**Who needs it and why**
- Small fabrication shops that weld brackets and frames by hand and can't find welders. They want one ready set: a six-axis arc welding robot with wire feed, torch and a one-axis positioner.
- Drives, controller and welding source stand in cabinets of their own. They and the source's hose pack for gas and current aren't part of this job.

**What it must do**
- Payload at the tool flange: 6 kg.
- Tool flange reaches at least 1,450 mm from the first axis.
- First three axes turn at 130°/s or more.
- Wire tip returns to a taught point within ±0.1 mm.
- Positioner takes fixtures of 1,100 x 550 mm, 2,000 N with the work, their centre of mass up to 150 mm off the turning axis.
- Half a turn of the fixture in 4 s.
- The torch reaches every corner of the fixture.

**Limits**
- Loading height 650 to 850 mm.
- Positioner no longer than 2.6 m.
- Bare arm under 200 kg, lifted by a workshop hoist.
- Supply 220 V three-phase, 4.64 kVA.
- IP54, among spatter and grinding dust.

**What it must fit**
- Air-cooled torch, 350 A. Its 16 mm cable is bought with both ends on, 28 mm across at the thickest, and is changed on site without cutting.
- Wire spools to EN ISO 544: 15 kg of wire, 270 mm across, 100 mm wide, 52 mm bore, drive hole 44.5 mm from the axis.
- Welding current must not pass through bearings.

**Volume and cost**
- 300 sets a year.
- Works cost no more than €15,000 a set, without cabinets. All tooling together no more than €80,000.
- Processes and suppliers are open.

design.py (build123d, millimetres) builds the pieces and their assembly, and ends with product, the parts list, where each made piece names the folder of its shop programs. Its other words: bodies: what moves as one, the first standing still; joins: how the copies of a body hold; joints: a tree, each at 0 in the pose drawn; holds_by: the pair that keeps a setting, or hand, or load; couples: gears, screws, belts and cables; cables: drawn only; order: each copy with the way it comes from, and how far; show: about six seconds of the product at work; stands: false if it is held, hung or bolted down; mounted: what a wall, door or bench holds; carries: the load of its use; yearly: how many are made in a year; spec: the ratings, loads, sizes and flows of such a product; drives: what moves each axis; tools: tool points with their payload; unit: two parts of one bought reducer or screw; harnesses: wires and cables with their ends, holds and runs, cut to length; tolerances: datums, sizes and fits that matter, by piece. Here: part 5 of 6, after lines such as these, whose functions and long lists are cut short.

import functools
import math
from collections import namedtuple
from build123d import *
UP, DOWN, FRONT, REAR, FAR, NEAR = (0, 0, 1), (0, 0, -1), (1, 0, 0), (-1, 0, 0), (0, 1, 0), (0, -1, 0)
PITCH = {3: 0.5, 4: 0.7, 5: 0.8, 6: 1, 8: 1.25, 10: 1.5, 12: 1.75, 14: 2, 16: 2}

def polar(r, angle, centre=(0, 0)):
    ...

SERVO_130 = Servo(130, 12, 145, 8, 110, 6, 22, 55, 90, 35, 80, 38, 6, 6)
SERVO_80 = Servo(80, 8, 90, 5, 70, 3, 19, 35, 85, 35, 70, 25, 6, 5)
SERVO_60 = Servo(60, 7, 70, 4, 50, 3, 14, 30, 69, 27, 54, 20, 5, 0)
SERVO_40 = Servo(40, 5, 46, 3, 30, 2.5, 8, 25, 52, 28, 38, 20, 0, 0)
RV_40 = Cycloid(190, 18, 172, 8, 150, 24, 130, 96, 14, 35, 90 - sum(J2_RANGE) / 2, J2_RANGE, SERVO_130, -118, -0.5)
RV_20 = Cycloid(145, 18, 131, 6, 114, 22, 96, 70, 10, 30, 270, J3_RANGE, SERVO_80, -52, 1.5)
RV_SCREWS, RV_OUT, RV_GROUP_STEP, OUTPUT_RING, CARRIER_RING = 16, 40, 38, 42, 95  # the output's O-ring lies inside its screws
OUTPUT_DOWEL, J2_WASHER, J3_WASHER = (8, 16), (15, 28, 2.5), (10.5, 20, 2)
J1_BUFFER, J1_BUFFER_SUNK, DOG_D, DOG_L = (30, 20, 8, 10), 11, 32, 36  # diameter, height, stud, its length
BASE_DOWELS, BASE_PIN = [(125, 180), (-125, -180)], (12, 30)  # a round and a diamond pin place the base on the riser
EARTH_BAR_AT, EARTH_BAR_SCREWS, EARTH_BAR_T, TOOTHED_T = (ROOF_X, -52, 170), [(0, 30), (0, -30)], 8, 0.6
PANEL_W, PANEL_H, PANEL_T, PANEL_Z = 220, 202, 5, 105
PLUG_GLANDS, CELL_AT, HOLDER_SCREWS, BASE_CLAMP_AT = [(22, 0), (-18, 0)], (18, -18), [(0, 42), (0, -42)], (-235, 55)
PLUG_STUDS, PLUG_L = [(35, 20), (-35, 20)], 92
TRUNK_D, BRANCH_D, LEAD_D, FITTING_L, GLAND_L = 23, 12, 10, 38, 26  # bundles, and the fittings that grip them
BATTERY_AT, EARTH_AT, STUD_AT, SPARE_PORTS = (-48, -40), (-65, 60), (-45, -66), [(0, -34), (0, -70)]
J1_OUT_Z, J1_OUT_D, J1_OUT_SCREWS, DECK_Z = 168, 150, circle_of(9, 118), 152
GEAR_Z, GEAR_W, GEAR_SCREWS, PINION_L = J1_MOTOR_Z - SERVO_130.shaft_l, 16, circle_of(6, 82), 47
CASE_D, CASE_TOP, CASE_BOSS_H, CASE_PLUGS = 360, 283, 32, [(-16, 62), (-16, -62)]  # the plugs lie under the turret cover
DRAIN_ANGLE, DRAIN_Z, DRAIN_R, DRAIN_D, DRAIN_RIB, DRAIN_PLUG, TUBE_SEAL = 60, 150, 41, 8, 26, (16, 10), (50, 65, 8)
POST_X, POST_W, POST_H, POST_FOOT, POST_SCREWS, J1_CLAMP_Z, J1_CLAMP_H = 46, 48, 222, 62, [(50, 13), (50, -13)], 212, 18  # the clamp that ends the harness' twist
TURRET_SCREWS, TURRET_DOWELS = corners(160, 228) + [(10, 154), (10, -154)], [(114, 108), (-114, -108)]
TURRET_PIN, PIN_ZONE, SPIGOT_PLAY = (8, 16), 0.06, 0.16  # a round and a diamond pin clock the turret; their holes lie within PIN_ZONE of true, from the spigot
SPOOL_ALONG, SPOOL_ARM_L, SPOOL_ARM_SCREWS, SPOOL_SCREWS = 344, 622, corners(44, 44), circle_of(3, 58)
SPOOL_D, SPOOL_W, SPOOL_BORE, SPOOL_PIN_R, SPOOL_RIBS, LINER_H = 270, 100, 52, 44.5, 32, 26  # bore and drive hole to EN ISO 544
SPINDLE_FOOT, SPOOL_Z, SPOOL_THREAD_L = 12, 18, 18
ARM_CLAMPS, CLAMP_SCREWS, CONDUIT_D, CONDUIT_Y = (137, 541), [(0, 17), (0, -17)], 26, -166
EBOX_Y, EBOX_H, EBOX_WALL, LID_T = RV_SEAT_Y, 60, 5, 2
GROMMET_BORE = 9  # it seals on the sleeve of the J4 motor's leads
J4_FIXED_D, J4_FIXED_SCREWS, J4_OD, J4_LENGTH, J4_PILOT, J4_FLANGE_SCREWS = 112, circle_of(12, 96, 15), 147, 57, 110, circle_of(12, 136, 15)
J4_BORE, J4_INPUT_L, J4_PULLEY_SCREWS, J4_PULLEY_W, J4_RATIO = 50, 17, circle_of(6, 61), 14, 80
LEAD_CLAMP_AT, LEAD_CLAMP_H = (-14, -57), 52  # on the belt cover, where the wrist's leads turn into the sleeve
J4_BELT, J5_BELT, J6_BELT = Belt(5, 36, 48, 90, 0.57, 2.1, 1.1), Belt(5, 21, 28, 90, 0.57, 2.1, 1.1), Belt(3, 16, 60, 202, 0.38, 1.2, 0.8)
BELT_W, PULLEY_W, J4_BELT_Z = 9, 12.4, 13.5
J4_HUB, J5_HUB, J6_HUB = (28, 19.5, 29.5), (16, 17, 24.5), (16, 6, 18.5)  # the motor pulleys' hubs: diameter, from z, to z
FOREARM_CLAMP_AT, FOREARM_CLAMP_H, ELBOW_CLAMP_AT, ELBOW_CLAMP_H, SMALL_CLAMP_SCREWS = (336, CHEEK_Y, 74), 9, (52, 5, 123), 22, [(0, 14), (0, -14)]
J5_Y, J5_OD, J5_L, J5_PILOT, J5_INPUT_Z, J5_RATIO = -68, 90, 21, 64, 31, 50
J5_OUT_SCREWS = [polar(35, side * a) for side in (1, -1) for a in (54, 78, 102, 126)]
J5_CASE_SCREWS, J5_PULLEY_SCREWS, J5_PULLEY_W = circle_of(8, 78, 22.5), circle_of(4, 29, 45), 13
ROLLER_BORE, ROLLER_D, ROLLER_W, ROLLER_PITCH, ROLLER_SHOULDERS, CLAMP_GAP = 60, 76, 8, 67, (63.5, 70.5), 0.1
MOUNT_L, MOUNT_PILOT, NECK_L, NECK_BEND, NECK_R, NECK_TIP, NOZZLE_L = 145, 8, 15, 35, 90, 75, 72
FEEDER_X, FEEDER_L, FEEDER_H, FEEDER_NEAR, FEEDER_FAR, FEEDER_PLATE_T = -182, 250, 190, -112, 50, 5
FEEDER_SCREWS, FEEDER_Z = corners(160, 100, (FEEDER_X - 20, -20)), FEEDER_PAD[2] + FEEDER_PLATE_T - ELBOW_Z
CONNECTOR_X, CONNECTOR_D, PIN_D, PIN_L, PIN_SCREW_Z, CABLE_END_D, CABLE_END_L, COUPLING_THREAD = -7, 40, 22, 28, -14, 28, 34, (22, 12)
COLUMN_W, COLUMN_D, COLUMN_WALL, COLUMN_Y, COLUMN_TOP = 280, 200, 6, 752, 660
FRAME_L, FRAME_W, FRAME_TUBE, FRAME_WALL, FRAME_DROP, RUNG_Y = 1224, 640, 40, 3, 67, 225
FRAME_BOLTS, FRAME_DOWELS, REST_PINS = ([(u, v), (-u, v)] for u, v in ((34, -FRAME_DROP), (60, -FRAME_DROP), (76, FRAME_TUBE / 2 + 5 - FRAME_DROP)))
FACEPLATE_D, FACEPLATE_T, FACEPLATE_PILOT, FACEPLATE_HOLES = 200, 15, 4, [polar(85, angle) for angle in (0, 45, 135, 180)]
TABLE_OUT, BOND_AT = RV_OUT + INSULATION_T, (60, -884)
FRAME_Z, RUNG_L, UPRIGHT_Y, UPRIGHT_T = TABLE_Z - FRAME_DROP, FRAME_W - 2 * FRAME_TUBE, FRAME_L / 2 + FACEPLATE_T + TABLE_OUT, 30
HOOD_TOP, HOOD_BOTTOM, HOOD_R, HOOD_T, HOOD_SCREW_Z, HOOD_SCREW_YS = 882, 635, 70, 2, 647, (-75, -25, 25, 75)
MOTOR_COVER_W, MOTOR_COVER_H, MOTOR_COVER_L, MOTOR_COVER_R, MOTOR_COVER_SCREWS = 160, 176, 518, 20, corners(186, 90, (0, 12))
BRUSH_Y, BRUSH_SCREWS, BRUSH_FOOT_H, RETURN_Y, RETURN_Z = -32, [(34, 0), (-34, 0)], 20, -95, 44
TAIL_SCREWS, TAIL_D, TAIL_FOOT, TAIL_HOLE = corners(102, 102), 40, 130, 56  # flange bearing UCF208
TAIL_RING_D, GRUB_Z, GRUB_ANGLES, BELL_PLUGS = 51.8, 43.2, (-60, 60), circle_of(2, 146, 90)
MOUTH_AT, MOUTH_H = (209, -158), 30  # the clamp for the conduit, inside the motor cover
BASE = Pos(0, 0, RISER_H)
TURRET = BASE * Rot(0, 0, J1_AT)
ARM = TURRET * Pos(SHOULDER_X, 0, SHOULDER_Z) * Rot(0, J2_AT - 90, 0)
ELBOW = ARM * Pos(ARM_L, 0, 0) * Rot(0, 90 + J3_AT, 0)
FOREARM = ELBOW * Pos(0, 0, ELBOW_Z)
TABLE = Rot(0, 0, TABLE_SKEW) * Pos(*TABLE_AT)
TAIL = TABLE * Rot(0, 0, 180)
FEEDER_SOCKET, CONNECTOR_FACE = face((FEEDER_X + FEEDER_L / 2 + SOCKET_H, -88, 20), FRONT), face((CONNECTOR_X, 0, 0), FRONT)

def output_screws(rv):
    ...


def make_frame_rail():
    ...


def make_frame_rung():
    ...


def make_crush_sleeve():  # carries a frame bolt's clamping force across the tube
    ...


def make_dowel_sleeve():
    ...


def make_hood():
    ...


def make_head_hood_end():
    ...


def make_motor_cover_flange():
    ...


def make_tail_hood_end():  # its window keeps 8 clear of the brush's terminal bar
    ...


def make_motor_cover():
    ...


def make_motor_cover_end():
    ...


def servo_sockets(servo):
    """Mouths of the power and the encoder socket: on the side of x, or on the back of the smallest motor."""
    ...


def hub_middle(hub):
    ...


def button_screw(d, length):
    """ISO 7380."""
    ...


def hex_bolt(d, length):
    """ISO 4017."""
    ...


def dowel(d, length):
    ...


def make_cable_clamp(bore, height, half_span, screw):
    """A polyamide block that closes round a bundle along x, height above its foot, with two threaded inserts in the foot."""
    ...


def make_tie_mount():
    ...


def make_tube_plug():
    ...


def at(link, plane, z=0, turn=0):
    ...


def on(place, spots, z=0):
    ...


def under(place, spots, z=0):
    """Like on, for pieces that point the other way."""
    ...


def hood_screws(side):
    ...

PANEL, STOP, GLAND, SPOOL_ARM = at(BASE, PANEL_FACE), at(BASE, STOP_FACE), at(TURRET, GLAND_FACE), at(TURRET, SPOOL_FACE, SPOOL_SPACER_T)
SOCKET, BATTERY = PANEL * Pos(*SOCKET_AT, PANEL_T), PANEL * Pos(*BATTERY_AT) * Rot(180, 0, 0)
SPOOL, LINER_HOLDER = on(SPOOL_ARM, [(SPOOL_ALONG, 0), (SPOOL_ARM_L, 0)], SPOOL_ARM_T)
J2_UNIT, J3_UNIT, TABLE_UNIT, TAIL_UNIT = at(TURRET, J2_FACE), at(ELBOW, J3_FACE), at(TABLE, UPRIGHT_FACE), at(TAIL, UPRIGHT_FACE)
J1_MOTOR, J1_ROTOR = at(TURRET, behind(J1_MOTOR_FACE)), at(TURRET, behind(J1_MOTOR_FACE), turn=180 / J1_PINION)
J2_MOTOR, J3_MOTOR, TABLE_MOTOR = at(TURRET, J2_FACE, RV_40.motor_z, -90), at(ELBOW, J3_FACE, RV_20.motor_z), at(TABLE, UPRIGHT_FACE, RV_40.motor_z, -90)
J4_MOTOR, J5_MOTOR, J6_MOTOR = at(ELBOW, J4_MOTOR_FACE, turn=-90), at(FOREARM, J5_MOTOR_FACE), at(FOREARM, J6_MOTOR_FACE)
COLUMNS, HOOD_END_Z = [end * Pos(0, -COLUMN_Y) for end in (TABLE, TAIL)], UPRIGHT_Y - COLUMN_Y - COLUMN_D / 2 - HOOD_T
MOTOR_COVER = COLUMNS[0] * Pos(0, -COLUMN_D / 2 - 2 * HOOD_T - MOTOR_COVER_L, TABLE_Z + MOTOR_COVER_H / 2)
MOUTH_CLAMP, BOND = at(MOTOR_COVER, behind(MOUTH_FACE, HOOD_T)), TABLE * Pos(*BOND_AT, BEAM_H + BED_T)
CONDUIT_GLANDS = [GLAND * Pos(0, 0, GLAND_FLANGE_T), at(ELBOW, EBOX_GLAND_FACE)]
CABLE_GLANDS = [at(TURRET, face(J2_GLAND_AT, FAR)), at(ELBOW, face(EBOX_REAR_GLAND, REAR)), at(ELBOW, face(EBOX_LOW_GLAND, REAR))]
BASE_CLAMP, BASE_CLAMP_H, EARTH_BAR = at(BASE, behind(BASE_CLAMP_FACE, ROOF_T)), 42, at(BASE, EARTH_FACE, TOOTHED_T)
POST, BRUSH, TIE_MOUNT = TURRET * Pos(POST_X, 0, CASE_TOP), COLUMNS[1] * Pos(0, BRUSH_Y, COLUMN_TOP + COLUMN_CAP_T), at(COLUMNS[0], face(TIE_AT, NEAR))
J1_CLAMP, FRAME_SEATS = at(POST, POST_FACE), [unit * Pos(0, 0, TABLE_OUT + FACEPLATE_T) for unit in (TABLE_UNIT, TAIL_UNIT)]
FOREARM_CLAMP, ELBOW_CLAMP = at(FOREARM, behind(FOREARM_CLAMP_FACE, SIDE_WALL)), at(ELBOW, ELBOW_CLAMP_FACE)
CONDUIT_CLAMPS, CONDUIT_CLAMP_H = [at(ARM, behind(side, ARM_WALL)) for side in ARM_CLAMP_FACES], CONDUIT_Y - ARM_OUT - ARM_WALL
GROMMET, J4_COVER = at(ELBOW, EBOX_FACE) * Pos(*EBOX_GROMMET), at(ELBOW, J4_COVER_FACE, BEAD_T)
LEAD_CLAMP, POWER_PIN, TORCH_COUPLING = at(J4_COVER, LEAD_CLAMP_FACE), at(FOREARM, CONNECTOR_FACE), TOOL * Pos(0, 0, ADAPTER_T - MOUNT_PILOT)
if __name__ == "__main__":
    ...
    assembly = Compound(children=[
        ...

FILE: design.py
        *[end * Pos(-RUNG_L / 2, RUNG_Y, FRAME_Z) * Rot(0, 90, 0) * make_frame_rung() for end in (TABLE, TAIL)],  # Frame rung
        TAIL * Pos((RUNG_L + FRAME_TUBE) / 2, FRAME_L / 2, FRAME_Z) * Rot(90, 0, 0) * make_frame_rail(),  # Frame rail-2
        *[place * make_crush_sleeve() for end in FRAME_SEATS for place in on(end, FRAME_BOLTS)],  # Crush sleeve
        *[place * make_dowel_sleeve() for end in FRAME_SEATS for place in on(end, FRAME_DOWELS)],  # Dowel sleeve
        *[place * make_tube_plug() for end in FRAME_SEATS for place in under(end, [(side * (RUNG_L + FRAME_TUBE) / 2, -FRAME_DROP) for side in (1, -1)])],  # Rail plug
        *[place * dowel(12, 55) for end in FRAME_SEATS for place in on(end, FRAME_DOWELS, -FACEPLATE_T)],  # Frame dowel
        *[place * hex_bolt(12, 55) for end in FRAME_SEATS for place in on(end, FRAME_BOLTS, FRAME_TUBE)],  # Frame bolt
        COLUMNS[0] * Pos(0, -COLUMN_D / 2, HOOD_TOP) * make_hood(),  # Hood-1
        TABLE_UNIT * Pos(0, 0, HOOD_END_Z) * make_head_hood_end(),  # Head hood end-1
        TABLE_UNIT * Pos(0, 0, HOOD_END_Z - HOOD_T) * make_motor_cover_flange(),  # Motor cover flange-1
        *[place * button_screw(4, 8) for place in under(TABLE_UNIT, MOTOR_COVER_SCREWS, HOOD_END_Z - HOOD_T)],  # Motor cover screw
        MOTOR_COVER * make_motor_cover(),  # Motor cover-1
        TABLE_UNIT * Pos(0, 0, HOOD_END_Z - MOTOR_COVER_L - 2 * HOOD_T) * make_motor_cover_end(),  # Motor cover end-1
        MOUTH_CLAMP * make_cable_clamp(CONDUIT_D, MOUTH_H, CLAMP_SCREWS[0][1], 5),  # Table conduit clamp-1
        *[place * button_screw(5, 10) for place in under(MOUTH_CLAMP, CLAMP_SCREWS, -HOOD_T)],  # Table clamp screw
        TIE_MOUNT * make_tie_mount(),  # Tie mount-1
        TIE_MOUNT * Pos(0, 0, 2.5) * button_screw(5, 10),  # Tie mount screw-1
        COLUMNS[1] * Pos(0, -COLUMN_D / 2, HOOD_TOP) * make_hood(),  # Hood-2
        TAIL_UNIT * Pos(0, 0, HOOD_END_Z) * make_tail_hood_end(),  # Tail hood end-1
        *[place * button_screw(5, 10) for place in hood_screws(FRONT)],  # Hood screw
        *[place * button_screw(5, 10) for place in hood_screws(REAR)],  # Hood screw
    ])

# ======== The product

RED, BLACK, PLASTIC, RUBBER = "#e6194b paint", "black paint", "black plastic", "black rubber"
GREY, BRIGHT, ZINC, BLACKENED = "grey steel", "bright steel", "zinc steel", "blackened steel"
A356, AL6061, S235, DC01 = "aluminium A356", "aluminium 6061-T6", "mild steel S235", "steel DC01"
MOTOR_130, MOTOR_80, MOTOR_60, MOTOR_40 = (f"AC servo motor 220 V {rating}, to 3000 rpm, with 24 V brake and absolute encoder" for rating in (
    "1500 W, 7.2 N m at 2000 rpm, 130 flange", "750 W, 2.4 N m, 80 flange", "400 W, 1.27 N m, 60 flange", "100 W, 0.32 N m, 40 flange"))
J1_MOTOR_NAME = f"{MOTOR_130}, oil-sealed shaft"  # its shaft stands in the gear case's grease
RV_50_NAME = "cycloidal reducer 50C, hollow, 32.5 to 1, 490 N m, with main bearings"
RV_40_NAME, RV_20_NAME = "cycloidal reducer 40E, 121 to 1, 412 N m, with main bearings", "cycloidal reducer 20E, 81 to 1, 167 N m, with main bearings"
J4_NAME, J5_NAME = "strain wave reducer, large-bore hollow unit 32, 80 to 1, 118 N m, bore 50", "strain wave reducer, flat hollow unit 20, 50 to 1, 17 N m"
FEEDER_NAME, TORCH_NAME = "MIG feeder unit for robots, 24 V gear motor, 4 A, with gas valve, drive and couplings insulated from the case", "robot MIG torch 350 A, air-cooled, 35 degrees, with insulated collision mount"
SPOOL_NAME, HUB_NAME = "spool of 1.2 mm welding wire, 15 kg, 270 across", "insulating wire spool hub for EN ISO 544 spools, with friction brake and drive pin"
BRUSH_NAME, BEVEL_NAME = "welding current brush 400 A, 32 x 40, sprung, in a holder with terminal bar and insulating foot", "hardened, ground and lapped with its mate"
ROLLER_NAME = f"crossed roller bearing {ROLLER_BORE} x {ROLLER_D} x {ROLLER_W}, slim, preloaded, static rating 8.7 kN"
CENTRE = [(0, 0)]


def point(place, *local):
    return list((place * Pos(*local)).position)


def way(place, direction=UP):
    return list((place * Pos(*direction)).position - place.position)


def each(name, last, first=1):
    return [f"{name}-{k}" for k in range(first, last + 1)]


def put(copies, comes_from=None, travel=0, **more):
    return {"put": copies, **({"from": comes_from, "travel": travel} if comes_from else {}), **more}


def made(folder, material, finish):
    return {"folder": folder, "material": material, "finish": finish}


def bought(name, material, finish, grams=None, **more):
    return {"bought": name, "material": material, "finish": finish, **({"grams": grams} if grams else {}), **more}


def threads(d, spots, z, length, male=False, pitch=None):
    return [{"male": male, "d": d, "pitch": pitch or PITCH[d], "from": [*spot, z], "to": [*spot, z + length]} for spot in spots]


def radial_thread(d, z, inner, outer, angles=(0,)):
    return [{"male": False, "d": d, "pitch": PITCH[d], "from": [*polar(outer, angle), z], "to": [*polar(inner, angle), z]} for angle in angles]


def hub_thread(hub, servo):
    return radial_thread(4, hub_middle(hub), (servo.shaft + servo.key) / 2, hub[0] / 2)


def shaft_thread(servo):
    return threads(servo.end_screw, CENTRE, servo.shaft_l - 0.5, -17.5)


def output_threads(rv):
    return threads(rv.out_screw, output_screws(rv), RV_OUT, -25)


def buffer(d, height, stud, stud_l):
    return bought(f"stop buffer {d} x {height}, polyurethane 95 Shore A, with stud M{stud}", "rubber", RUBBER, threads=threads(stud, CENTRE, 0, -stud_l, male=True))


def cable_clamp(bore, screw, spots):
    return bought(f"cable clamp block, {bore} bore, with inserts M{screw}", "PA6", PLASTIC, threads=threads(screw, spots, 0, 11))


def timing_belt(belt):
    return bought(f"timing belt round-tooth {belt.pitch} mm, {BELT_W} wide, endless, {belt.pitch * belt.teeth} long, {belt.teeth} teeth", "rubber", RUBBER, flexible=True)


def diamond_pin(d, length):
    return bought(f"diamond locating pin {d} x {length}, shank p6, head f7, hardened", "tool steel", BRIGHT)


def pinned_to_dowel(z, side):
    """The drawing of the joint between riser and base; the diamond pin's hole is placed from the dowel's. side: 1 above the face at z, -1 below."""
    round_hole, diamond_hole = ([*spot, z + side * BASE_PIN[1] / 4] for spot in BASE_DOWELS)
    return {"general": "ISO 2768-mK", "datums": [[round_hole[0] + BASE_PIN[0], round_hole[1], z], round_hole],
            "features": [{"at": diamond_hole, "size": "H7", "position": PIN_ZONE}]}


def pinned_to_spigot(d, side):
    """The drawing of the joint between gear case and turret; its face, its spigot and both pin holes are cut in one set-up. side: 1 above that face, -1 below."""
    return {"general": "ISO 2768-mK", "datums": [[0, d / 2 - 8, CASE_TOP], [0, d / 2, CASE_TOP - 4]],
            "features": [{"at": [*spot, CASE_TOP + side * TURRET_PIN[1] / 4], "size": "H7", "position": PIN_ZONE} for spot in TURRET_DOWELS]}


def hinge(name, fixed, moves, place, axis=UP, limits=None, posed=0):
    travel = {"range": [end - posed for end in limits]} if limits else {}
    return {"name": name, "type": "hinge", "on": fixed, "moves": moves, "at": point(place, 0, 0, 0), "axis": way(place, axis), **travel}


def drive(joint, motor, rated, peak, speed, **more):
    return {"joint": joint, "by": [f"{motor} motor-1", f"{motor} rotor-1"], "rated": rated, "peak": peak, "speed": speed, "brake": True, **more}


GREASE_PLUG = bought("screw plug DIN 908 M10 x 1", "steel", ZINC, threads=threads(10, CENTRE, 0, -8, male=True, pitch=1))
SEALANT = bought("silicone sealant, formed in place", "silicone", RUBBER)

# Motors as the wiring sees them: place, size, wire, rated amps, and the way in which angled plugs point
Lead = namedtuple("Lead", "place servo wire amps exit")
LEADS = {"J1": Lead(J1_MOTOR, SERVO_130, "AWG14", 8, UP), "J2": Lead(J2_MOTOR, SERVO_130, "AWG14", 8, way(TURRET, REAR)),
         "J3": Lead(J3_MOTOR, SERVO_80, "AWG18", 4.2, way(ELBOW)), "J4": Lead(J4_MOTOR, SERVO_60, "AWG22", 2.6, way(J4_MOTOR, NEAR)),
         "J5": Lead(J5_MOTOR, SERVO_40, "AWG24", 1.1, None), "J6": Lead(J6_MOTOR, SERVO_40, "AWG24", 1.1, None),
         "Table": Lead(TABLE_MOTOR, SERVO_130, "AWG16", 8, None)}
AXES = ["J1", "J2", "J3", "J4", "J5", "J6"]
POWER_CORES = [("U", "brown"), ("V", "black"), ("W", "grey"), ("PE", "green-yellow")]
BRAKE_CORES = [("BRAKE+", "orange"), ("BRAKE-", "blue")]
ENCODER_CORES = [("5V", "red"), ("0V", "black"), ("DATA+", "white"), ("DATA-", "green"), ("BAT+", "pink"), ("BAT-", "brown"), ("SCREEN", "grey")]  # the last is the drain wire
FEEDER_CORES = [("FEED+", "AWG20 flex red", 4), ("FEED-", "AWG20 flex black", 4), ("GAS+", "AWG26 flex violet", 0.3), ("GAS-", "AWG26 flex blue", 0.3),
                ("CRASH_24V", "AWG26 flex yellow", 0.01), ("CRASH_IN", "AWG26 flex white", 0.01)]
# The base socket's contacts: P is the 500 V module, S the two signal modules
SIGNALS_AN_AXIS = len(BRAKE_CORES + ENCODER_CORES)
FEEDER_PIN = SIGNALS_AN_AXIS * len(AXES) + 1
SOCKET_PINS = {"PE": (-36, 0), **{f"P{k + 1}": (4.5 * (k // 3) - 30, 9 * (k % 3) - 9) for k in range(3 * len(AXES))},
               **{f"S{k + 1}": (4.5 * (k // SIGNALS_AN_AXIS) + 3, 3.2 * (k % SIGNALS_AN_AXIS - 4)) for k in range(FEEDER_PIN - 1 + len(FEEDER_CORES))}}


def motor_ends(name):
    lead, ends = LEADS[name], {}
    plugs = ("Micro-Fit 2x3", "Nano-Fit 2x4") if lead.servo is SERVO_40 else ("M17", "M12 8")
    for end, part, mouth, plug in zip("pe", ("brake", "encoder"), servo_sockets(lead.servo), plugs):
        socket = at(lead.place, mouth)
        ends[name + end] = {"on": f"{name} {part}-1", "by": plug, "at": point(socket, 0, 0, 0), "out": way(socket), "row": list(Vector(lead.exit).cross(Vector(way(socket)))) if lead.exit else way(socket, FAR),
                            "fitted_in_place": lead.servo is not SERVO_40, "keyed": "axis number and lead length", **({"exit": lead.exit} if lead.exit else {})}
    return ends


def pins(prefix, count, first=1):
    return [f"{prefix}{first + k}" for k in range(count)]


def motor_wires(name, starts, ends):
    lead = LEADS[name]
    cores = [(net, f"{lead.wire} flex 600 V {colour}", lead.amps * (net != "PE")) for net, colour in POWER_CORES]
    cores += [(net, f"AWG24 flex {colour}", 0.8) for net, colour in BRAKE_CORES]
    return [[net if net == "PE" else f"{name}_{net}", start, end, wire, amps] for (net, wire, amps), start, end in zip(cores, starts, ends)]


def encoder_cable(name, source, starts, target, ends):
    return {"kind": "6x0.14 screened robot cable, twisted pairs, with drain wire", "d": 5, "from": source, "to": target,
            "cores": [[net if "BAT" in net else f"{name}_{net}", start, end, colour, 0.1] for (net, colour), start, end in zip(ENCODER_CORES, starts, ends)]}


def trunk_wires(k, name):
    """One axis' wires in the arm's harness; those of the wrist end at the plug pair in the elbow box."""
    first = SIGNALS_AN_AXIS * k + 1
    starts = pins("x1.P", 3, 3 * k + 1) + [f"bar.{k + 1}"] + pins("x1.S", 2, first)
    cells = [[net, f"cells.{2 * k + pole}", f"x1.S{first + 5 + pole}", f"AWG26 PTFE {colour}", 0.001] for pole, net, colour in ((1, "BAT+", "red"), (2, "BAT-", "black"))]
    return motor_wires(name, starts, pins(f"{name}p.", 6) if k < 4 else pins("power.", 6, 6 * (k - 4) + 1)) + cells


def trunk_cable(k, name):
    target = (name + "e", pins("", 7)) if k < 4 else ("signal", pins("", 7, 7 * (k - 4) + 1))
    return encoder_cable(name, "x1", pins("S", 7, SIGNALS_AN_AXIS * k + 3), *target)


def box_plugs(mate, out):
    """The two plug pairs at which the wrist's leads part from the arm's; they lie on the floor of the elbow box."""
    return {end: {"on": "Elbow box-1", "by": plug, "at": point(ELBOW, x, -97, 226), "out": way(ELBOW, out), "row": way(ELBOW, FRONT), "mates": f"{mate}.{end}"}
            for end, plug, x in (("power", "Micro-Fit 2x6", 148), ("signal", "Nano-Fit 2x7", 206))}


def clamped(copy, place, height):
    return {"by": copy, "at": point(place, 0, 0, height), "along": way(place, FRONT)}


def glanded(copy, place, z):
    return {"by": copy, "at": point(place, 0, 0, z), "along": way(place)}


def run(cover, *via):
    return {"via": list(via), "cover": cover}


def led(link, *points):
    return [point(link, *p) for p in points]


# Supplies, all from the cabinet through the base socket:
#   drives, 220 V three-phase: J1 and J2 8 A (16 peak, as the drives limit it), J3 4.2 A (13), J4 2.6 A (8), J5 and J6 1.1 A (3.3); three 16 A contacts P an axis
#   brakes, 24 V from the drives' brake outputs, 0.8 A each at most: the first two of each axis' nine contacts S
#   encoders, 5 V from the drives, 0.1 A each, data pair, back-up and screen in one cable: the other seven; the drives earth the screens
#   encoder back-up, 3.6 V from the two cells in the base, crimped in with the cables' cores, where the controller watches it
#   feed motor, 24 V 4 A, and gas valve, 24 V 0.3 A, from the cabinet's welding interface, and the torch's collision switch to its stop input: the last six contacts S
#   earth, from the socket's leading contact to a bar on the bare base casting, and from there to each motor and the connector plate
# The positioner's motor has the seventh drive, a 3.6 V back-up cell beside that drive, and a conduit of its own.
# The cabinet's two-channel stop circuit cuts all drives and drops the brakes.
# Gas and welding current (350 A) end at the feeder's sockets: the welding source and its hose pack are left out
# The current returns through frame, tail faceplate and tail shaft, whose joints are bare of paint, to the brush. The work lead is bolted to the brush's own bar,
# which is insulated from column and bed, as are the head faceplate and the tail bearing: no bearing lies in the welding circuit, even if the brush lifts.
# Should the live wire touch column or bed, a bond of 35 mm2 takes the current past the motor's thin earth core.
ARM_HARNESS = {
    "name": "Arm", "after": "Feeder plate screw-1",
    "ends": {
        "x1": {"on": "Base socket-1", "by": "ferrule", "at": point(SOCKET, 0, 0, -10), "out": FRONT, "amps": 16,
               "pins": {pin: point(SOCKET, *spot, -10) for pin, spot in SOCKET_PINS.items()}},
        "cells": {"on": "Battery holder-1", "by": "Micro-Fit 2x6", "at": point(BATTERY, 0, -41, 26), "out": FRONT, "row": UP},
        "bar": {"on": "Earth bar-1", "by": "ferrule", "at": point(EARTH_BAR, -6, 0, EARTH_BAR_T / 2), "out": DOWN, "row": FAR, "pitch": 6},
        "earth": {"on": "Earth screw-1", "by": "ring M5", "at": point(PANEL, *EARTH_AT, 0), "out": UP, "row": FRONT},
        "feeder": {"on": "Wire feeder-1", "by": "M17", "at": point(at(FOREARM, FEEDER_SOCKET), 0, 0, 0), "out": way(FOREARM, FRONT), "after": "Feeder screw-1", "fitted_in_place": True},
        **{end: plug for name in AXES[:4] for end, plug in motor_ends(name).items()}, **box_plugs("Wrist", DOWN)},
    "holds": {
        "base": clamped("Base cable clamp-1", BASE_CLAMP, BASE_CLAMP_H), "turret": clamped("J1 cable clamp-1", J1_CLAMP, J1_CLAMP_H),
        "J2 gland": glanded("Cable gland-1", CABLE_GLANDS[0], GLAND_L / 2), "lower fitting": glanded("Conduit fitting-1", CONDUIT_GLANDS[0], FITTING_L / 2),
        "arm foot": clamped("Conduit clamp-1", CONDUIT_CLAMPS[0], CONDUIT_CLAMP_H), "arm head": clamped("Conduit clamp-2", CONDUIT_CLAMPS[1], CONDUIT_CLAMP_H),
        "upper fitting": glanded("Conduit fitting-2", CONDUIT_GLANDS[1], FITTING_L / 2), "low gland": glanded("Cable gland-2", CABLE_GLANDS[2], GLAND_L / 2),
        "elbow": clamped("Elbow cable clamp-1", ELBOW_CLAMP, ELBOW_CLAMP_H), "grommet": glanded("Grommet-1", GROMMET, EBOX_WALL / 2),
        "J4 branch": {"at": point(GROMMET, 0, 0, -12), "along": way(GROMMET)}},  # a loose breakout behind the grommet
    "runs": [
        ["x1", 172, "base"], run("ties", "cells", 175, "base"), ["earth", 200, "base"], run("ties", "bar", 190, *led(BASE, (-290, -35, 115), (-295, 30, 125)), "base"),
        # loose, greased wires lie along J1 from 70 above the foot to the post's clamp: 165 degrees in 0.42 m, where the thickest cable bears 400 a metre
        ["base", 715, *led(BASE, (-180, 45, 100), (-115, 20, 38), (-45, 3, 30), (0, 0, 80), (0, 0, 150)), *led(TURRET, (5, 0, 285), (24, 0, 400)), "turret"],
        run("ties", "turret", 135, *led(TURRET, (22, 4, 522), (2, 8, 522), (-8, 4, 490)), "J1p"),
        ["turret", 150, *led(TURRET, (18, 0, 528), (-10, 0, 535), (-34, 0, 510)), "J1e"],
        run("ties", "turret", 415, *led(TURRET, (20, 14, 528), (0, 42, 525), (-8, 52, 470), (-2, 50, 380), (45, 42, 340), (95, 42, 335)), "J2 gland"),
        run("sleeve", "J2 gland", 185, *led(TURRET, (95, 150, 345), (85, 145, 385)), "J2p"),
        run("sleeve", "J2 gland", 225, *led(TURRET, (100, 165, 345), (85, 178, 400)), "J2e"),
        run("ties", "turret", 325, *led(TURRET, (20, -12, 528), (-2, -42, 525), (-10, -52, 470), (-8, -52, 390), (-5, -80, 348)), "lower fitting"),
        run("conduit 20", "lower fitting", 475, *led(TURRET, (10, -225, 350), (75, -258, 385), (135, -235, 450)), *led(ARM, (50, -182, 0)), "arm foot"),
        run("conduit 20", "arm foot", 415, "arm head"),
        run("conduit 20", "arm head", 355, *led(ARM, (610, -182, 0), (665, -225, -20)), *led(ELBOW, (55, -205, 55), (90, -140, 90)), "upper fitting"),
        run("sleeve", "upper fitting", 215, *led(ELBOW, (185, -124, 182), (210, -132, 240), (198, -128, 282), (195, -108, 295)), "grommet", 14.5, "J4 branch"),
        ["upper fitting", 90, "power"], ["upper fitting", 115, "signal"],
        run("ties", "upper fitting", 180, *led(ELBOW, (172, -128, 185), (172, -134, 222), (148, -125, 249)), "low gland"),
        run("sleeve", "J4 branch", 105, "J4p"), run("sleeve", "J4 branch", 125, "J4e"),
        run("sleeve", "low gland", 240, *led(ELBOW, (58, -118, 230), (50, -85, 165)), "elbow"), run("sleeve", "low gland", 130, "feeder"),
        run("sleeve", "elbow", 185, *led(ELBOW, (65, 55, 125)), "J3p"), run("sleeve", "elbow", 210, *led(ELBOW, (60, 80, 120)), "J3e")],
    "wires": [*(wire for k, name in enumerate(AXES) for wire in trunk_wires(k, name)),
              *([net, f"x1.S{FEEDER_PIN + k}", f"feeder.{k + 1}", wire, amps] for k, (net, wire, amps) in enumerate(FEEDER_CORES)),
              ["PE", "x1.PE", "bar.7", "AWG14 flex green-yellow"], ["PE", "bar.8", "earth.1", "AWG16 flex green-yellow"]],
    "cables": [trunk_cable(k, name) for k, name in enumerate(AXES)]}

# The wrist's leads are made and changed by themselves. From the box's gland, which seals on it, to the forearm's inside they lie greased in a sleeve of
# spatter-proof silicone on glass braid. Past the clamp on the belt cover they wind round the torch cable as J4 turns; the two fill a quarter of the bore.
WRIST_HARNESS = {
    "name": "Wrist", "after": "Feeder plate screw-1",
    "ends": {**box_plugs("Arm", UP), **motor_ends("J5"), **motor_ends("J6")},
    "holds": {"box gland": {**glanded("Box gland-1", CABLE_GLANDS[1], GLAND_L / 2), "after": "Box gland-1"},
              "belt cover": clamped("Lead clamp-1", LEAD_CLAMP, LEAD_CLAMP_H), "forearm": clamped("Forearm cable clamp-1", FOREARM_CLAMP, FOREARM_CLAMP_H)},
    "runs": [
        ["power", 100, "box gland"], ["signal", 135, "box gland"],
        run("sleeve", "box gland", 125, "belt cover"),
        run("sleeve", "belt cover", 375, *led(ELBOW, (58, -27, 202), (95, -14, 194), (150, -15, 197), (205, -13, 208)), *led(FOREARM, (255, -2, 16), (276, -2, 27), (298, 15, 60)), "forearm"),
        run("ties", "forearm", 68, *led(FOREARM, (365, 42, 80)), "J6p"), run("ties", "forearm", 92, *led(FOREARM, (378, 50, 72)), "J6e"),
        run("ties", "forearm", 155, *led(FOREARM, (390, 38, 60), (435, 52, 60)), "J5p"), run("ties", "forearm", 178, *led(FOREARM, (390, 45, 58), (450, 58, 52)), "J5e")],
    "wires": [wire for k, name in enumerate(AXES[4:]) for wire in motor_wires(name, pins("power.", 6, 6 * k + 1), pins(f"{name}p.", 6))],
    "cables": [encoder_cable(name, "signal", pins("", 7, 7 * k + 1), name + "e", pins("", 7)) for k, name in enumerate(AXES[4:])]}

TABLE_HARNESS = {
    "name": "Positioner", "after": "@head hood",
    "ends": {"cabinet": {"by": "open", "at": point(TABLE, -10, -1100, 15), "out": FAR}, **motor_ends("Table")},
    "holds": {"mouth": clamped("Table conduit clamp-1", MOUTH_CLAMP, MOUTH_H), "column": {"tie": "Tie mount-1", "at": point(TIE_MOUNT, 0, 0, 9 + CONDUIT_D / 2), "along": UP}},
    "runs": [run("grey conduit 20", "cabinet", 735, *led(TABLE, (-25, -970, 45), (-75, -895, 210), (-108, -876, 440)), "column"),
             run("grey conduit 20", "column", 440, *led(TABLE, (-98, -880, 640), (-62, -915, 668), (-62, -980, 668), (-66, -1040, 645), (-56, -1120, 638)), "mouth"),
             run("sleeve", "mouth", 440, *led(TABLE, (-30, -1120, 760), (-25, -1000, 640), (-10, -925, 590)), "Tablep"),
             ["mouth", 380, *led(TABLE, (-10, -1120, 770), (0, -1020, 690), (0, -965, 640)), "Tablee"]],
    "wires": motor_wires("Table", pins("cabinet.", 6), pins("Tablep.", 6)), "cables": [encoder_cable("Table", "cabinet", pins("", 7, 7), "Tablee", pins("", 7))]}

BOND_LEAD = {
    "name": "Bond", "after": "Bond bolt-1",
    "ends": {"bed": {"on": "Bond bolt-1", "by": "ring M8", "at": point(BOND, 0, 0, 0), "out": way(TABLE, NEAR), "row": UP},
             "cabinet": {"by": "open", "at": point(TABLE, BOND_AT[0], -1200, 8), "out": way(TABLE, FAR)}},
    "runs": [["bed", 350, "cabinet"]], "wires": [["PE", "bed.1", "cabinet.1", "35 mm2 flex green-yellow"]]}


def cabinet_cable(name, gland, kind, d, length, *points):
    """A ready-made cable from the base plug; it goes on along the floor to the cabinet."""
    ends = {"plug": {"on": f"Plug gland-{gland + 1}", "by": "lead", "at": point(SOCKET, *PLUG_GLANDS[gland], 28 + PLUG_L), "out": REAR}, "cabinet": {"by": "open", "at": points[-1], "out": FAR}}
    return {"name": name, "after": "Plug gland-1", "ends": ends, "runs": [["plug", length, *points[:-1], "cabinet"]], "cables": [{"kind": kind, "d": d, "from": "plug", "to": "cabinet"}]}


CABINET_CABLES = [
    cabinet_cable("Power", 0, "motor and brake cable", 17, 1220, [-530, -15, 645], [-545, -70, 550], [-505, -160, 480], [-400, -335, 370], [-290, -490, 200], [-130, -780, 10]),
    cabinet_cable("Feedback", 1, "encoder cable", 13, 1180, [-525, -45, 600], [-500, -120, 520], [-435, -235, 420], [-370, -330, 340], [-260, -485, 180], [-100, -780, 8])]

# The liner is 2450 long. With J2 and J3 fully forward its couplings are 1750 apart and face away from each other, and bends of R150 take 2410.
# Its slack leans to the far side
LINER_WAY = [
    ["turret", point(LINER_HOLDER, 75, 0, LINER_H), way(LINER_HOLDER, FRONT)],
    *([body, point(TURRET, *spot), way(TURRET, heading)] for body, spot, heading in (
        ("turret", (-402, 153, 1053), (-0.17, -0.02, 0.99)), ("turret", (-373, 216, 1234), (0.32, 0.64, 0.7)), ("turret", (-276, 520, 1363), (0.21, 0.96, 0.16)),
        ("turret", (-178, 864, 1464), (0.39, 0.76, 0.52)), ("upper arm", (-54, 964, 1614), (0.71, 0.02, 0.71)), ("upper arm", (101, 864, 1726), (0.55, -0.81, 0.19)),
        ("upper arm", (155, 530, 1692), (-0.14, -0.96, -0.24)), ("upper arm", (121, 194, 1604), (0.14, -0.96, -0.25)), ("elbow", (222, 16, 1527), (0.73, -0.42, -0.54)))),
    ["elbow", point(FOREARM, FEEDER_X - 180, 0, 0), way(FOREARM, FRONT)]]

product = {
    "name": "Six-axis arc welding robot with positioner",
    "yearly": 300,
    "pieces": {
        "Riser foot": made("riser_foot", S235, BLACK),
        "Riser tube": made("riser_tube", S235, BLACK),
        "Riser top": made("riser_top", S235, BLACK),
        "Base dowel": {"bought": "ISO2338 12x30"},
        "Base diamond pin": diamond_pin(*BASE_PIN),
        "Base": made("base", "cast iron", BLACK),
        "J1 tube seal": bought("rotary shaft seal 50 x 65 x 8, type A, nbr", "rubber", RUBBER),
        "Carrier O-ring": {"bought": f"ORING {CARRIER_RING}x2"},
        "Deck plug": {"bought": "ISO4026 M8x10", "finish": ZINC},
        "J1 drain plug": bought("taper screw plug DIN 906 M16 x 1.5", "steel", ZINC, threads=threads(DRAIN_PLUG[0], CENTRE, 0, -DRAIN_PLUG[1], male=True, pitch=1.5)),
        "J1 reducer case": bought(RV_50_NAME, "alloy steel", GREY, 6200),
        "J1 reducer carrier": bought(RV_50_NAME, "alloy steel", BRIGHT, 6600, threads=threads(10, J1_OUT_SCREWS, J1_OUT_Z, 22)),
        "J1 reducer input": bought(RV_50_NAME, "alloy steel", BRIGHT, 900, threads=threads(6, GEAR_SCREWS, GEAR_Z, -12)),
        "J1 O-ring": bought("O-ring 178 x 2, NBR", "rubber NBR", RUBBER),
        "J1 centre gear": made("j1_centre_gear", "case-hardening steel 16MnCr5", GREY),
        "Centre gear screw": {"bought": "ISO4762 M6x20", "finish": ZINC},
        "Centre gear bearing inner ring": bought("thin section bearing 60 x 78 x 10, radial", "bearing steel", "ground steel", 43),
        "Centre gear bearing outer ring": bought("thin section bearing 60 x 78 x 10, radial", "bearing steel", "ground steel", 60),
        "J1 gear case": made("j1_gear_case", A356, "aluminium"),
        "J1 flange screw": {"bought": "ISO4762 M10x40", "finish": BLACKENED},
        "Cable tube": made("cable_tube", "steel C45", BRIGHT),
        "J1 grease plug": GREASE_PLUG,
        "J1 carrier screw": {"bought": "ISO4762 M10x35", "finish": BLACKENED},
        "Base cable clamp": cable_clamp(TRUNK_D, 5, CLAMP_SCREWS),
        "Base clamp screw": {"bought": "ISO4762 M5x35", "finish": BLACKENED},
        "Toothed washer": bought("toothed lock washer DIN 6798 A 5.3", "spring steel", ZINC),
        "Earth bar": bought("earth terminal bar, 8 ways to 4 mm2", "brass", "brass"),
        "Earth bar screw": {"bought": "ISO4762 M5x16", "finish": ZINC},
        "Anchor washer": {"bought": "ISO7089 M16"},
        "Anchor bolt": {"bought": "ISO4017 M16x50", "finish": ZINC},
        "Stop block": made("stop_block", S235, BLACK),
        "Stop block dowel": {"bought": "ISO2338 16x32"},
        "Stop block screw": {"bought": "ISO4762 M12x60", "finish": BLACKENED},
        "J1 buffer": buffer(*J1_BUFFER),
        "Harness post": made("harness_post", S235, ZINC),
        "Harness post screw": {"bought": "ISO4762 M6x16", "finish": ZINC},
        "J1 cable clamp": cable_clamp(TRUNK_D, 5, CLAMP_SCREWS),
        "J1 clamp screw": {"bought": "ISO4762 M5x12", "finish": ZINC},
        "Turret dowel": {"bought": "ISO2338 8x16"},
        "Turret diamond pin": diamond_pin(*TURRET_PIN),
        "Turret": made("turret", "ductile iron", RED),
        "Gland flange": made("gland_flange", S235, BLACK),
        "Gland flange screw": {"bought": "ISO7380 M4x12", "finish": ZINC},
        "Turret screw": {"bought": "ISO4762 M12x25", "finish": RED},
        "Dog sleeve": made("dog_sleeve", "steel C45", BLACKENED),
        "J1 stop dog": {"bought": "ISO4762 M16x55", "finish": BLACKENED},
        "Lifting eye": bought("eye bolt DIN 580 M10", "steel", ZINC, threads=threads(10, CENTRE, 0, -17, male=True)),
        "Shoulder eye": bought("eye bolt DIN 580 M12", "steel", ZINC, threads=threads(12, CENTRE, 0, -20.5, male=True)),
        "J1 motor": bought(J1_MOTOR_NAME, "aluminium", BLACK, 3900),
        "J1 rotor": bought(J1_MOTOR_NAME, "steel", BRIGHT, 1900, threads=shaft_thread(SERVO_130)),
        "J1 brake": bought(J1_MOTOR_NAME, "steel", "dark grey paint", 1300),
        "J1 encoder": bought(J1_MOTOR_NAME, "PBT-GF30", PLASTIC, 300),
        "J1 pinion": made("j1_pinion", "case-hardening steel 16MnCr5", GREY),
        "J1 pinion washer": bought("shaft end washer 6.4 x 30 x 1.5", "steel", ZINC),
        "J1 pinion screw": {"bought": "ISO7380 M6x16", "finish": ZINC},
        "J1 motor screw": {"bought": "ISO4762 M8x25", "finish": ZINC},
        "J2 reducer case": bought(RV_40_NAME, "alloy steel", GREY, 3900),
        "J2 reducer output": bought(RV_40_NAME, "alloy steel", BRIGHT, 5000, threads=output_threads(RV_40)),
        "J2 O-ring": bought("O-ring 146 x 2, NBR", "rubber NBR", RUBBER),
        "J2 flange screw": {"bought": "ISO4762 M8x25", "finish": BLACKENED},
        "J2 stop arc": made("j2_stop_arc", S235, BLACKENED),
        "J2 buffer": made("j2_buffer", "acetal (POM)", PLASTIC),
        "J2 buffer screw": {"bought": "ISO4762 M3x16", "finish": BLACKENED},
        "J2 stop screw": {"bought": "ISO4762 M8x45", "finish": BLACKENED},
        "Output O-ring": {"bought": f"ORING {OUTPUT_RING}x2"},
        "Output diamond pin": diamond_pin(*OUTPUT_DOWEL),
        "J2 vent plug": GREASE_PLUG,
        "J2 input seal": bought("rotary shaft seal 35 x 52 x 7, type A, nbr", "rubber", RUBBER),
        "J2 motor": bought(MOTOR_130, "aluminium", BLACK, 3900),
        "J2 rotor": bought(MOTOR_130, "steel", BRIGHT, 1900, threads=shaft_thread(SERVO_130)),
        "J2 brake": bought(MOTOR_130, "steel", "dark grey paint", 1300),
        "J2 encoder": bought(MOTOR_130, "PBT-GF30", PLASTIC, 300),
        "J2 input pinion": bought(RV_40_NAME, "case-hardened steel", BRIGHT, 400),
        "J2 pinion screw": {"bought": "ISO4762 M6x100", "finish": ZINC},
        "J2 motor screw": {"bought": "ISO4762 M8x25", "finish": ZINC},
        "Conduit fitting": bought("conduit fitting M32 x 1.5 with strain relief, for corrugated conduit", "PA6", "white plastic", threads=threads(32, CENTRE, 0, -8, male=True, pitch=1.5)),
        "Cable gland": bought("cable gland M20 x 1.5", "PA6", PLASTIC, threads=threads(20, CENTRE, 0, -8, male=True, pitch=1.5)),
        "Upper arm": made("upper_arm", A356, RED),
        "Conduit clamp": cable_clamp(CONDUIT_D, 5, CLAMP_SCREWS),
        "Conduit clamp screw": {"bought": "ISO7380 M5x16", "finish": ZINC},
        "J2 output washer": {"bought": "ISO7089 M14"},  # 300 HV: 65 kN a screw put 150 MPa on the casting, and hold 2800 N m
        "J2 output screw": {"bought": "ISO4762 M14x40", "finish": ZINC},
        "J2 grease plug": GREASE_PLUG,
        "Elbow housing": made("elbow_housing", A356, RED),
        "J3 reducer case": bought(RV_20_NAME, "alloy steel", GREY, 2000),
        "J3 reducer output": bought(RV_20_NAME, "alloy steel", BRIGHT, 2500, threads=output_threads(RV_20)),
        "J3 O-ring": bought("O-ring 110 x 2, NBR", "rubber NBR", RUBBER),
        "J3 flange screw": {"bought": "ISO4762 M6x25", "finish": BLACKENED},
        "J3 stop arc": made("j3_stop_arc", S235, BLACKENED),
        "J3 buffer": made("j3_buffer", "acetal (POM)", PLASTIC),
        "J3 buffer screw": {"bought": "ISO4762 M3x16", "finish": BLACKENED},
        "J3 stop screw": {"bought": "ISO4762 M6x45", "finish": BLACKENED},
        "J3 vent plug": GREASE_PLUG,
        "J3 input seal": bought("rotary shaft seal 30 x 47 x 7, type A, nbr", "rubber", RUBBER),
        "J3 motor": bought(MOTOR_80, "aluminium", BLACK, 1650),
        "J3 rotor": bought(MOTOR_80, "steel", BRIGHT, 750, threads=shaft_thread(SERVO_80)),
        "J3 brake": bought(MOTOR_80, "steel", "dark grey paint", 620),
        "J3 encoder": bought(MOTOR_80, "PBT-GF30", PLASTIC, 130),
        "J3 input pinion": bought(RV_20_NAME, "case-hardened steel", BRIGHT, 200),
        "J3 pinion screw": {"bought": "ISO4762 M5x55", "finish": ZINC},
        "J3 motor screw": {"bought": "ISO4762 M5x16", "finish": ZINC},
        "J3 output washer": {"bought": "ISO7089 M10"},  # 300 HV: 33 kN a screw put 150 MPa on the casting, and hold 1040 N m
        "J3 output screw": {"bought": "ISO4762 M10x40", "finish": ZINC},
        "J3 grease plug": GREASE_PLUG,
        "J4 motor gasket": made("j4_motor_gasket", "card", "grey card"),
        "J4 motor plate": made("j4_motor_plate", S235, ZINC),
        "J4 motor plate screw": {"bought": "ISO4762 M5x12", "finish": ZINC},
        "J4 motor": bought(MOTOR_60, "aluminium", BLACK, 650),
        "J4 rotor": bought(MOTOR_60, "steel", BRIGHT, 270),
        "J4 brake": bought(MOTOR_60, "steel", "dark grey paint", 330),
        "J4 encoder": bought(MOTOR_60, "PBT-GF30", PLASTIC, 80),
        "J4 motor screw": {"bought": "ISO4762 M4x12", "finish": ZINC},
        "Forearm": made("forearm", A356, RED),
        "Lead seal": made("lead_seal", "foam", RUBBER),
        "Wrist housing": made("wrist_housing", A356, RED),
        "J6 rear seal": bought("rotary shaft seal 45 x 55 x 5, type A, nbr", "rubber", RUBBER),
        "Pinion front bearing inner ring": {"bought": "BEARING 698"},
        "Pinion front bearing outer ring": {"bought": "BEARING 698"},
        "Pinion shaft bearing inner ring": {"bought": "BEARING 688"},
        "Pinion shaft bearing outer ring": {"bought": "BEARING 688"},
        "J6 pinion shaft": made("j6_pinion_shaft", "case-hardening steel 16MnCr5", GREY),
        "Pinion spacer": made("pinion_spacer", "steel C45", BRIGHT),
        "Bevel wheel shim": bought("shim washer 8 x 10.5, 0.1 to 0.5 thick as the mesh needs", "steel", BRIGHT),
        "Bevel wheel": bought(f"bevel gear, module 1, 30 teeth, {BEVEL_NAME}, D-bore 8", "steel", GREY),
        "Bevel wheel washer": bought("large washer ISO 7093 M4", "steel", ZINC),
        "Bevel wheel screw": {"bought": "ISO7380 M4x8", "finish": ZINC},
        "Tool flange": made("tool_flange", "steel C45", GREY),
        "J6 hollow gear": made("j6_hollow_gear", "case-hardening steel 16MnCr5", GREY),
        "Hollow gear screw": {"bought": "ISO4762 M3x20", "finish": BLACKENED},
        "J6 split gear": made("j6_split_gear", "case-hardening steel 16MnCr5", GREY),
        "Split gear screw": {"bought": "ISO7380 M3x8", "finish": BLACKENED},
        "J6 front bearing inner ring": bought(ROLLER_NAME, "bearing steel", "ground steel", 33),
        "J6 front bearing outer ring": bought(ROLLER_NAME, "bearing steel", "ground steel", 57),
        "Wrist cap": made("wrist_cap", "steel C45", RED),
        "J6 clamp ring": made("j6_clamp_ring", AL6061, RED),
        "Clamp ring screw": {"bought": "ISO4762 M3x12", "finish": ZINC},
        "J6 front seal": bought("rotary shaft seal 60 x 72 x 7, type A, nbr", "rubber", RUBBER),
        "Wrist cap screw": {"bought": "ISO4762 M4x12", "finish": ZINC},
        "J6 cross shaft": made("j6_cross_shaft", "alloy steel 42CrMo4", BRIGHT),
        "Cross shaft bearing inner ring": {"bought": "BEARING 698"},
        "Cross shaft bearing outer ring": {"bought": "BEARING 698"},
        "Cross shaft seal": bought("rotary shaft seal 10 x 17 x 5, type A, nbr", "rubber", RUBBER),
        "Bevel pinion shim": bought("shim washer 6 x 11, 0.1 to 0.5 thick as the mesh needs", "steel", BRIGHT),
        "Bevel pinion": bought(f"bevel gear, module 1, 15 teeth, {BEVEL_NAME}, D-bore 6", "steel", GREY, threads=radial_thread(3, 18.8, 3, 6.5)),
        "Bevel pinion set screw": {"bought": "ISO4026 M3x4", "finish": ZINC},
        "Sealing cap": bought("sealing cap 34 x 6, nbr on steel", "rubber", RUBBER),
        "J5 reducer output": bought(J5_NAME, "bearing steel", BRIGHT, 330, threads=threads(4, J5_OUT_SCREWS, 0, 9)),
        "J5 reducer case": bought(J5_NAME, "alloy steel", GREY, 400, threads=threads(4, J5_CASE_SCREWS, J5_L, -8)),
        "J5 wave generator": bought(J5_NAME, "alloy steel", BRIGHT, 90, threads=threads(3, J5_PULLEY_SCREWS, J5_INPUT_Z, -7.2)),
        "J5 output screw": {"bought": "ISO4762 M4x16", "finish": ZINC},
        "J5 diamond pin": diamond_pin(4, 10),
        "J5 case screw": {"bought": "ISO4762 M4x12", "finish": ZINC},
        "J5 pulley": made("j5_pulley", AL6061, "aluminium"),
        "J5 pulley screw": {"bought": "ISO4762 M3x16", "finish": ZINC},
        "J5 motor": bought(MOTOR_40, "aluminium", BLACK, 300),
        "J5 rotor": bought(MOTOR_40, "steel", BRIGHT, 100),
        "J5 brake": bought(MOTOR_40, "steel", "dark grey paint", 150),
        "J5 encoder": bought(MOTOR_40, "PBT-GF30", PLASTIC, 50),
        "Wrist motor plate": made("wrist_motor_plate", S235, ZINC),
        "Wrist motor screw": {"bought": "ISO4762 M3x8", "finish": ZINC},
        "J5 motor pulley": bought("timing pulley HTD 5M, 21 teeth, 9 mm belt, bore 8", "aluminium 6061", "aluminium", threads=hub_thread(J5_HUB, SERVO_40)),
        "Pulley set screw": {"bought": "ISO4026 M4x4", "finish": ZINC},
        "Wrist motor plate screw": {"bought": "ISO4762 M4x10", "finish": ZINC},
        "J5 belt": timing_belt(J5_BELT),
        "J6 motor": bought(MOTOR_40, "aluminium", BLACK, 300),
        "J6 rotor": bought(MOTOR_40, "steel", BRIGHT, 100),
        "J6 brake": bought(MOTOR_40, "steel", "dark grey paint", 150),
        "J6 encoder": bought(MOTOR_40, "PBT-GF30", PLASTIC, 50),
        "J6 motor pulley": bought("timing pulley HTD 3M, 16 teeth, 9 mm belt, bore 8", "aluminium 6061", "aluminium", threads=hub_thread(J6_HUB, SERVO_40)),
        "J6 pulley": bought("timing pulley HTD 3M, 60 teeth, 9 mm belt, D-bore 8", "aluminium 6061", "aluminium"),
        "J6 pulley washer": bought("large washer ISO 7093 M4", "steel", ZINC),
        "J6 pulley screw": {"bought": "ISO7380 M4x8", "finish": ZINC},
        "J6 belt": timing_belt(J6_BELT),
        "Forearm cable clamp": cable_clamp(BRANCH_D, 4, SMALL_CLAMP_SCREWS),
        "Forearm clamp screw": {"bought": "ISO4762 M4x16", "finish": ZINC},
        "Cheek dowel": {"bought": "ISO2338 6x14"},
        "Cheek diamond pin": diamond_pin(6, 14),
        "J4 reducer ring": bought(J4_NAME, "bearing steel", BRIGHT, 900, threads=threads(5, J4_FIXED_SCREWS, 0, 10)),
        "J4 reducer output": bought(J4_NAME, "alloy steel", GREY, 2600),
        "J4 wave generator": bought(J4_NAME, "alloy steel", BRIGHT, 500, threads=threads(4, J4_PULLEY_SCREWS, -J4_INPUT_L, 8)),
        "J4 flange screw": {"bought": "ISO4762 M5x20", "finish": BLACKENED},
        "J4 diamond pin": diamond_pin(5, 12),
        "J4 ring screw": {"bought": "ISO4762 M5x20", "finish": BLACKENED},
        "J4 pulley": made("j4_pulley", AL6061, "aluminium"),
        "J4 pulley screw": {"bought": "ISO4762 M4x20", "finish": BLACKENED},
        "J4 motor pulley": bought("timing pulley HTD 5M, 36 teeth, 9 mm belt, bore 14, keyway", "aluminium 6061", "aluminium", threads=hub_thread(J4_HUB, SERVO_60)),
        "J4 belt": timing_belt(J4_BELT),
        "J4 cover seal": SEALANT,
        "J4 belt cover": made("j4_belt_cover", A356, RED),
        "Lead clamp": cable_clamp(BRANCH_D + 1, 4, SMALL_CLAMP_SCREWS),
        "Lead clamp screw": {"bought": "ISO7380 M4x12", "finish": ZINC},
        "J4 cover screw": {"bought": "ISO4762 M4x30", "finish": ZINC},
        "Guide sleeve": made("guide_sleeve", "acetal (POM)", PLASTIC),
        "Guide sleeve screw": {"bought": "ISO7380 M4x12", "finish": ZINC},
        "Elbow box": made("elbow_box", A356, BLACK),
        "Elbow box screw": {"bought": "ISO7380 M5x12", "finish": ZINC},
        "Box gland": bought("split cable gland M25 x 1.5, for leads with plugs", "PA6", PLASTIC, threads=threads(25, CENTRE, 0, -8, male=True, pitch=1.5)),
        "Grommet": bought(f"rubber grommet {GROMMET_BORE} x 20 x 5", "rubber", RUBBER),
        "Feeder plate": made("feeder_plate", S235, BLACK),
        "Elbow cable clamp": cable_clamp(LEAD_D, 4, SMALL_CLAMP_SCREWS),
        "Elbow clamp screw": {"bought": "ISO7380 M4x12", "finish": ZINC},
        "Feeder plate screw": {"bought": "ISO4762 M8x20", "finish": BLACKENED},
        "Connector gasket": made("connector_gasket", "foam", RUBBER),
        "Connector plate": made("connector_plate", S235, BLACK),
        "Base socket": bought("heavy-duty bulkhead socket 16 B, modular: 20 crimp contacts 500 V 16 A, 2 x 36 contacts 50 V 4 A, leading earth", "aluminium", "aluminium", 320),
        "Socket screw": {"bought": "ISO4762 M4x10", "finish": ZINC},
        "Battery holder": bought("battery holder, 2 D cells in parallel, each behind a diode and a fuse, with a 12-way outlet and inserts M4", "PA6", PLASTIC, 60, threads=threads(4, HOLDER_SCREWS, 0, 9)),
        "Battery holder screw": {"bought": "ISO4762 M4x12", "finish": ZINC},
        "Encoder cell": bought("lithium cell ER34615, 3.6 V", "steel", "blue plastic", 105),
        "Earth screw": {"bought": "ISO4762 M5x6", "finish": ZINC},
        "Port plug": bought("push-in air fitting M10 x 1 for 8 tube, with blanking plug", "brass", "chrome", threads=threads(10, CENTRE, 0, -7, male=True, pitch=1)),
        "Earth stud": bought("earth stud M6 with collar and nut", "steel", ZINC, threads=threads(6, CENTRE, 0, 0.5 - PANEL_T, male=True)),
        "Connector plate screw": {"bought": "ISO4762 M5x14", "finish": ZINC},
        "Base plug": bought("heavy-duty hood 16 B, modular, 20 + 2 x 36 contacts, two entries M25", "aluminium", BLACK, 320, threads=threads(25, PLUG_GLANDS, PLUG_L - GLAND_L, -8, pitch=1.5)),
        "Plug gland": bought("cable gland M25 x 1.5, nickel-plated", "brass", "chrome", 50, threads=threads(25, CENTRE, 0, -7, male=True, pitch=1.5)),
        "Rating plate": made("rating_plate", "aluminium 5052-H32", "dark grey paint"),
        "Rating plate screw": {"bought": "ISO7380 M3x6", "finish": ZINC},
        "Turret cover seal": SEALANT,
        "Turret cover": made("turret_cover", "ABS", PLASTIC),
        "Turret cover screw": {"bought": "ISO4762 M5x12", "finish": ZINC},
        "Lid gasket": made("lid_gasket", "foam", RUBBER),
        "Elbow box lid": made("elbow_box_lid", DC01, BLACK),
        "Elbow box lid screw": {"bought": "ISO7380 M4x10", "finish": BLACKENED},
        "Cheek bearing inner ring": {"bought": "BEARING 6804"},
        "Cheek bearing outer ring": {"bought": "BEARING 6804"},
        "Forearm cheek": made("forearm_cheek", A356, RED),
        "Cheek gasket": made("cheek_gasket", "card", "grey card"),
        "Cheek screw": {"bought": "ISO4762 M6x25", "finish": ZINC},
        "Forearm cover": made("forearm_cover", A356, BLACK),
        "Forearm gasket": made("forearm_gasket", "card", "grey card"),
        "Forearm cover screw": {"bought": "ISO4762 M4x16", "finish": ZINC},
        "Wire feeder": bought(FEEDER_NAME, "steel", BLACK, 4200,
                              threads=threads(8, FEEDER_SCREWS, FEEDER_Z, 12) + threads(8, [(CONNECTOR_X + PIN_SCREW_Z, 0)], CONNECTOR_D / 2, (PIN_D - CONNECTOR_D) / 2)),
        "Feeder drive": bought(FEEDER_NAME, "aluminium", "aluminium", 1400),
        "Feeder door": bought(FEEDER_NAME, "ABS", PLASTIC, 400),
        "Feeder screw": {"bought": "ISO4762 M8x16", "finish": BLACKENED},
        "Spool spacer": made("spool_spacer", AL6061, BLACK),
        "Spool arm": made("spool_arm", S235, "#2c2c34 paint"),
        "Spool arm screw": {"bought": "ISO4762 M8x50", "finish": ZINC},
        "Spool spindle": bought(HUB_NAME, "aluminium", BLACK, 350, threads=threads(8, SPOOL_SCREWS, 0, SPINDLE_FOOT)),
        "Spool hub": bought(HUB_NAME, "PA6", "#d8281e plastic", threads=threads(48, CENTRE, SPOOL_Z + SPOOL_W, SPOOL_THREAD_L, male=True, pitch=3)),
        "Spool hub bolt": {"bought": "ISO4017 M8x20", "finish": ZINC},
        "Wire spool": bought(SPOOL_NAME, "PS", PLASTIC, 700),
        "Welding wire": bought(SPOOL_NAME, "steel", "copper", 15000),
        "Spool nut": bought("spool retaining nut M48 x 3", "PA6", PLASTIC, threads=threads(48, CENTRE, 0, 16, pitch=3)),
        "Liner holder": bought("insulating wire inlet guide with ceramic inlet, quick coupling and insert M8", "PA6-GF30", PLASTIC, threads=threads(8, CENTRE, 0, 14)),
        "Liner holder bolt": {"bought": "ISO4017 M8x20", "finish": ZINC},
        "Tool dowel": {"bought": "ISO2338 4x10"},
        "Torch adapter": made("torch_adapter", AL6061, "aluminium"),
        "Torch adapter screw": {"bought": "ISO4762 M4x20", "finish": ZINC},
        "Torch mount": bought(TORCH_NAME, "aluminium", BLACK, 850, threads=threads(COUPLING_THREAD[0], CENTRE, -MOUNT_PILOT, COUPLING_THREAD[1] + 3, pitch=1.5)),
        "Torch neck": bought(TORCH_NAME, "copper", BLACK, 300),
        "Torch nozzle": bought(TORCH_NAME, "copper", "chrome", 120),
        "Torch screw": {"bought": "ISO4762 M5x16", "finish": BLACKENED},
        "Torch cable coupling": bought("torch cable 350 A, its coupling M22 x 1.5 at the torch's end", "brass", "brass", threads=threads(COUPLING_THREAD[0], CENTRE, 0, COUPLING_THREAD[1], male=True, pitch=1.5)),
        "Power pin": bought(f"torch cable 350 A, its power pin {PIN_D} with insulated grip at the feeder's end", "brass", PLASTIC),
        "Power pin screw": {"bought": "ISO4026 M8x8", "finish": ZINC},
        "Bed beam": made("bed_beam", S235, BLACK),
        "Bed deck": made("bed_deck", S235, BLACK),
        "Bed foot": made("bed_foot", S235, BLACK),
        "Column shim": made("column_shim", DC01, ZINC),
        "Column foot": made("column_foot", S235, BLACK),
        "Column": made("column", S235, BLACK),
        "Column cap": made("column_cap", S235, BLACK),
        "Head upright": made("head_upright", S235, BLACK),
        "Tail upright": made("tail_upright", S235, BLACK),
        "Column bolt": {"bought": "ISO4762 M12x25", "finish": BLACKENED},
        "Column dowel": {"bought": "ISO2338 10x28"},
        "Bond washer": {"bought": "ISO7089 M8"},
        "Bond bolt": {"bought": "ISO4017 M8x16", "finish": ZINC},
        "Return washer": {"bought": "ISO7089 M12"},
        "Welding return bolt": {"bought": "ISO4017 M12x16", "finish": ZINC},
        "Table reducer case": bought(RV_40_NAME, "alloy steel", GREY, 3900),
        "Table reducer output": bought(RV_40_NAME, "alloy steel", BRIGHT, 5000, threads=output_threads(RV_40)),
        "Table O-ring": bought("O-ring 146 x 2, NBR", "rubber NBR", RUBBER),
        "Table flange screw": {"bought": "ISO4762 M8x25", "finish": BLACKENED},
        "Motor bell": made("motor_bell", AL6061, "aluminium"),
        "Bell O-ring": {"bought": f"ORING {RV_40.body}x2"},
        "Motor bell screw": {"bought": "ISO4762 M8x100", "finish": ZINC},
        "Table grease plug": GREASE_PLUG,
        "Table input seal": bought("rotary shaft seal 35 x 52 x 7, type A, nbr", "rubber", RUBBER),
        "Table motor": bought(MOTOR_130, "aluminium", BLACK, 3900),
        "Table rotor": bought(MOTOR_130, "steel", BRIGHT, 1900, threads=shaft_thread(SERVO_130)),
        "Table brake": bought(MOTOR_130, "steel", "dark grey paint", 1300),
        "Table encoder": bought(MOTOR_130, "PBT-GF30", PLASTIC, 300),
        "Table input pinion": bought(RV_40_NAME, "case-hardened steel", BRIGHT, 400),
        "Table pinion screw": {"bought": "ISO4762 M6x100", "finish": ZINC},
        "Table motor screw": {"bought": "ISO4762 M8x25", "finish": ZINC},
        "Tail bearing housing": bought("flange bearing unit UCF208", "cast iron", "dark grey paint", 1450),
        "Tail bearing insert": bought("flange bearing unit UCF208", "bearing steel", BRIGHT, 420, threads=radial_thread(8, GRUB_Z, TAIL_D / 2, TAIL_RING_D / 2, GRUB_ANGLES)),
        "Tail bearing bolt": {"bought": "ISO4762 M14x45", "finish": ZINC},
        "Tail insulator": made("tail_insulator", "phenolic laminate", "brown plastic"),
        "Faceplate insulator": made("faceplate_insulator", "phenolic laminate", "brown plastic"),
        "Insulating dowel": bought("ground pin 8 x 18, glass-epoxy G10", "glass-epoxy G10", "green plastic"),
        "Insulating bush": bought("collared insulating bush for M14 flange bolts, glass-epoxy G10", "glass-epoxy G10", "green plastic"),
        "Bush washer": {"bought": "ISO7089 M14"},
        "Tail shaft": made("tail_shaft", "steel C45", BRIGHT),
        "Tail set screw": {"bought": "ISO4026 M8x8", "finish": ZINC},
        "Earth brush": bought(BRUSH_NAME, "brass", "brass", 1200, threads=threads(12, [(0, RETURN_Y)], RETURN_Z, -14)),
        "Brush insulator": bought(BRUSH_NAME, "phenolic laminate", "brown plastic"),
        "Earth brush screw": {"bought": "ISO4762 M6x16", "finish": ZINC},
        "Faceplate": made("faceplate", S235, BLACK),
        "Faceplate screw": {"bought": "ISO4762 M14x45", "finish": BLACKENED},
        "Tail faceplate": made("tail_faceplate", S235, BLACK),
        "Tail faceplate screw": {"bought": "ISO4762 M8x30", "finish": ZINC},
        "Rest pin": {"bought": "ISO2338 10x30"},
        "Frame rail": made("frame_rail", S235, BLACK),
        "Frame end": made("frame_end", S235, BLACK),
        "Frame rung": made("frame_rung", S235, BLACK),
        "Crush sleeve": made("crush_sleeve", S235, BLACK),
        "Dowel sleeve": made("dowel_sleeve", S235, BLACK),
        "Rail plug": bought("ribbed tube plug 40 x 40", "LDPE", PLASTIC),
        "Frame dowel": {"bought": "ISO2338 12x55"},
        "Frame bolt": {"bought": "ISO4017 M12x55", "finish": BLACKENED},
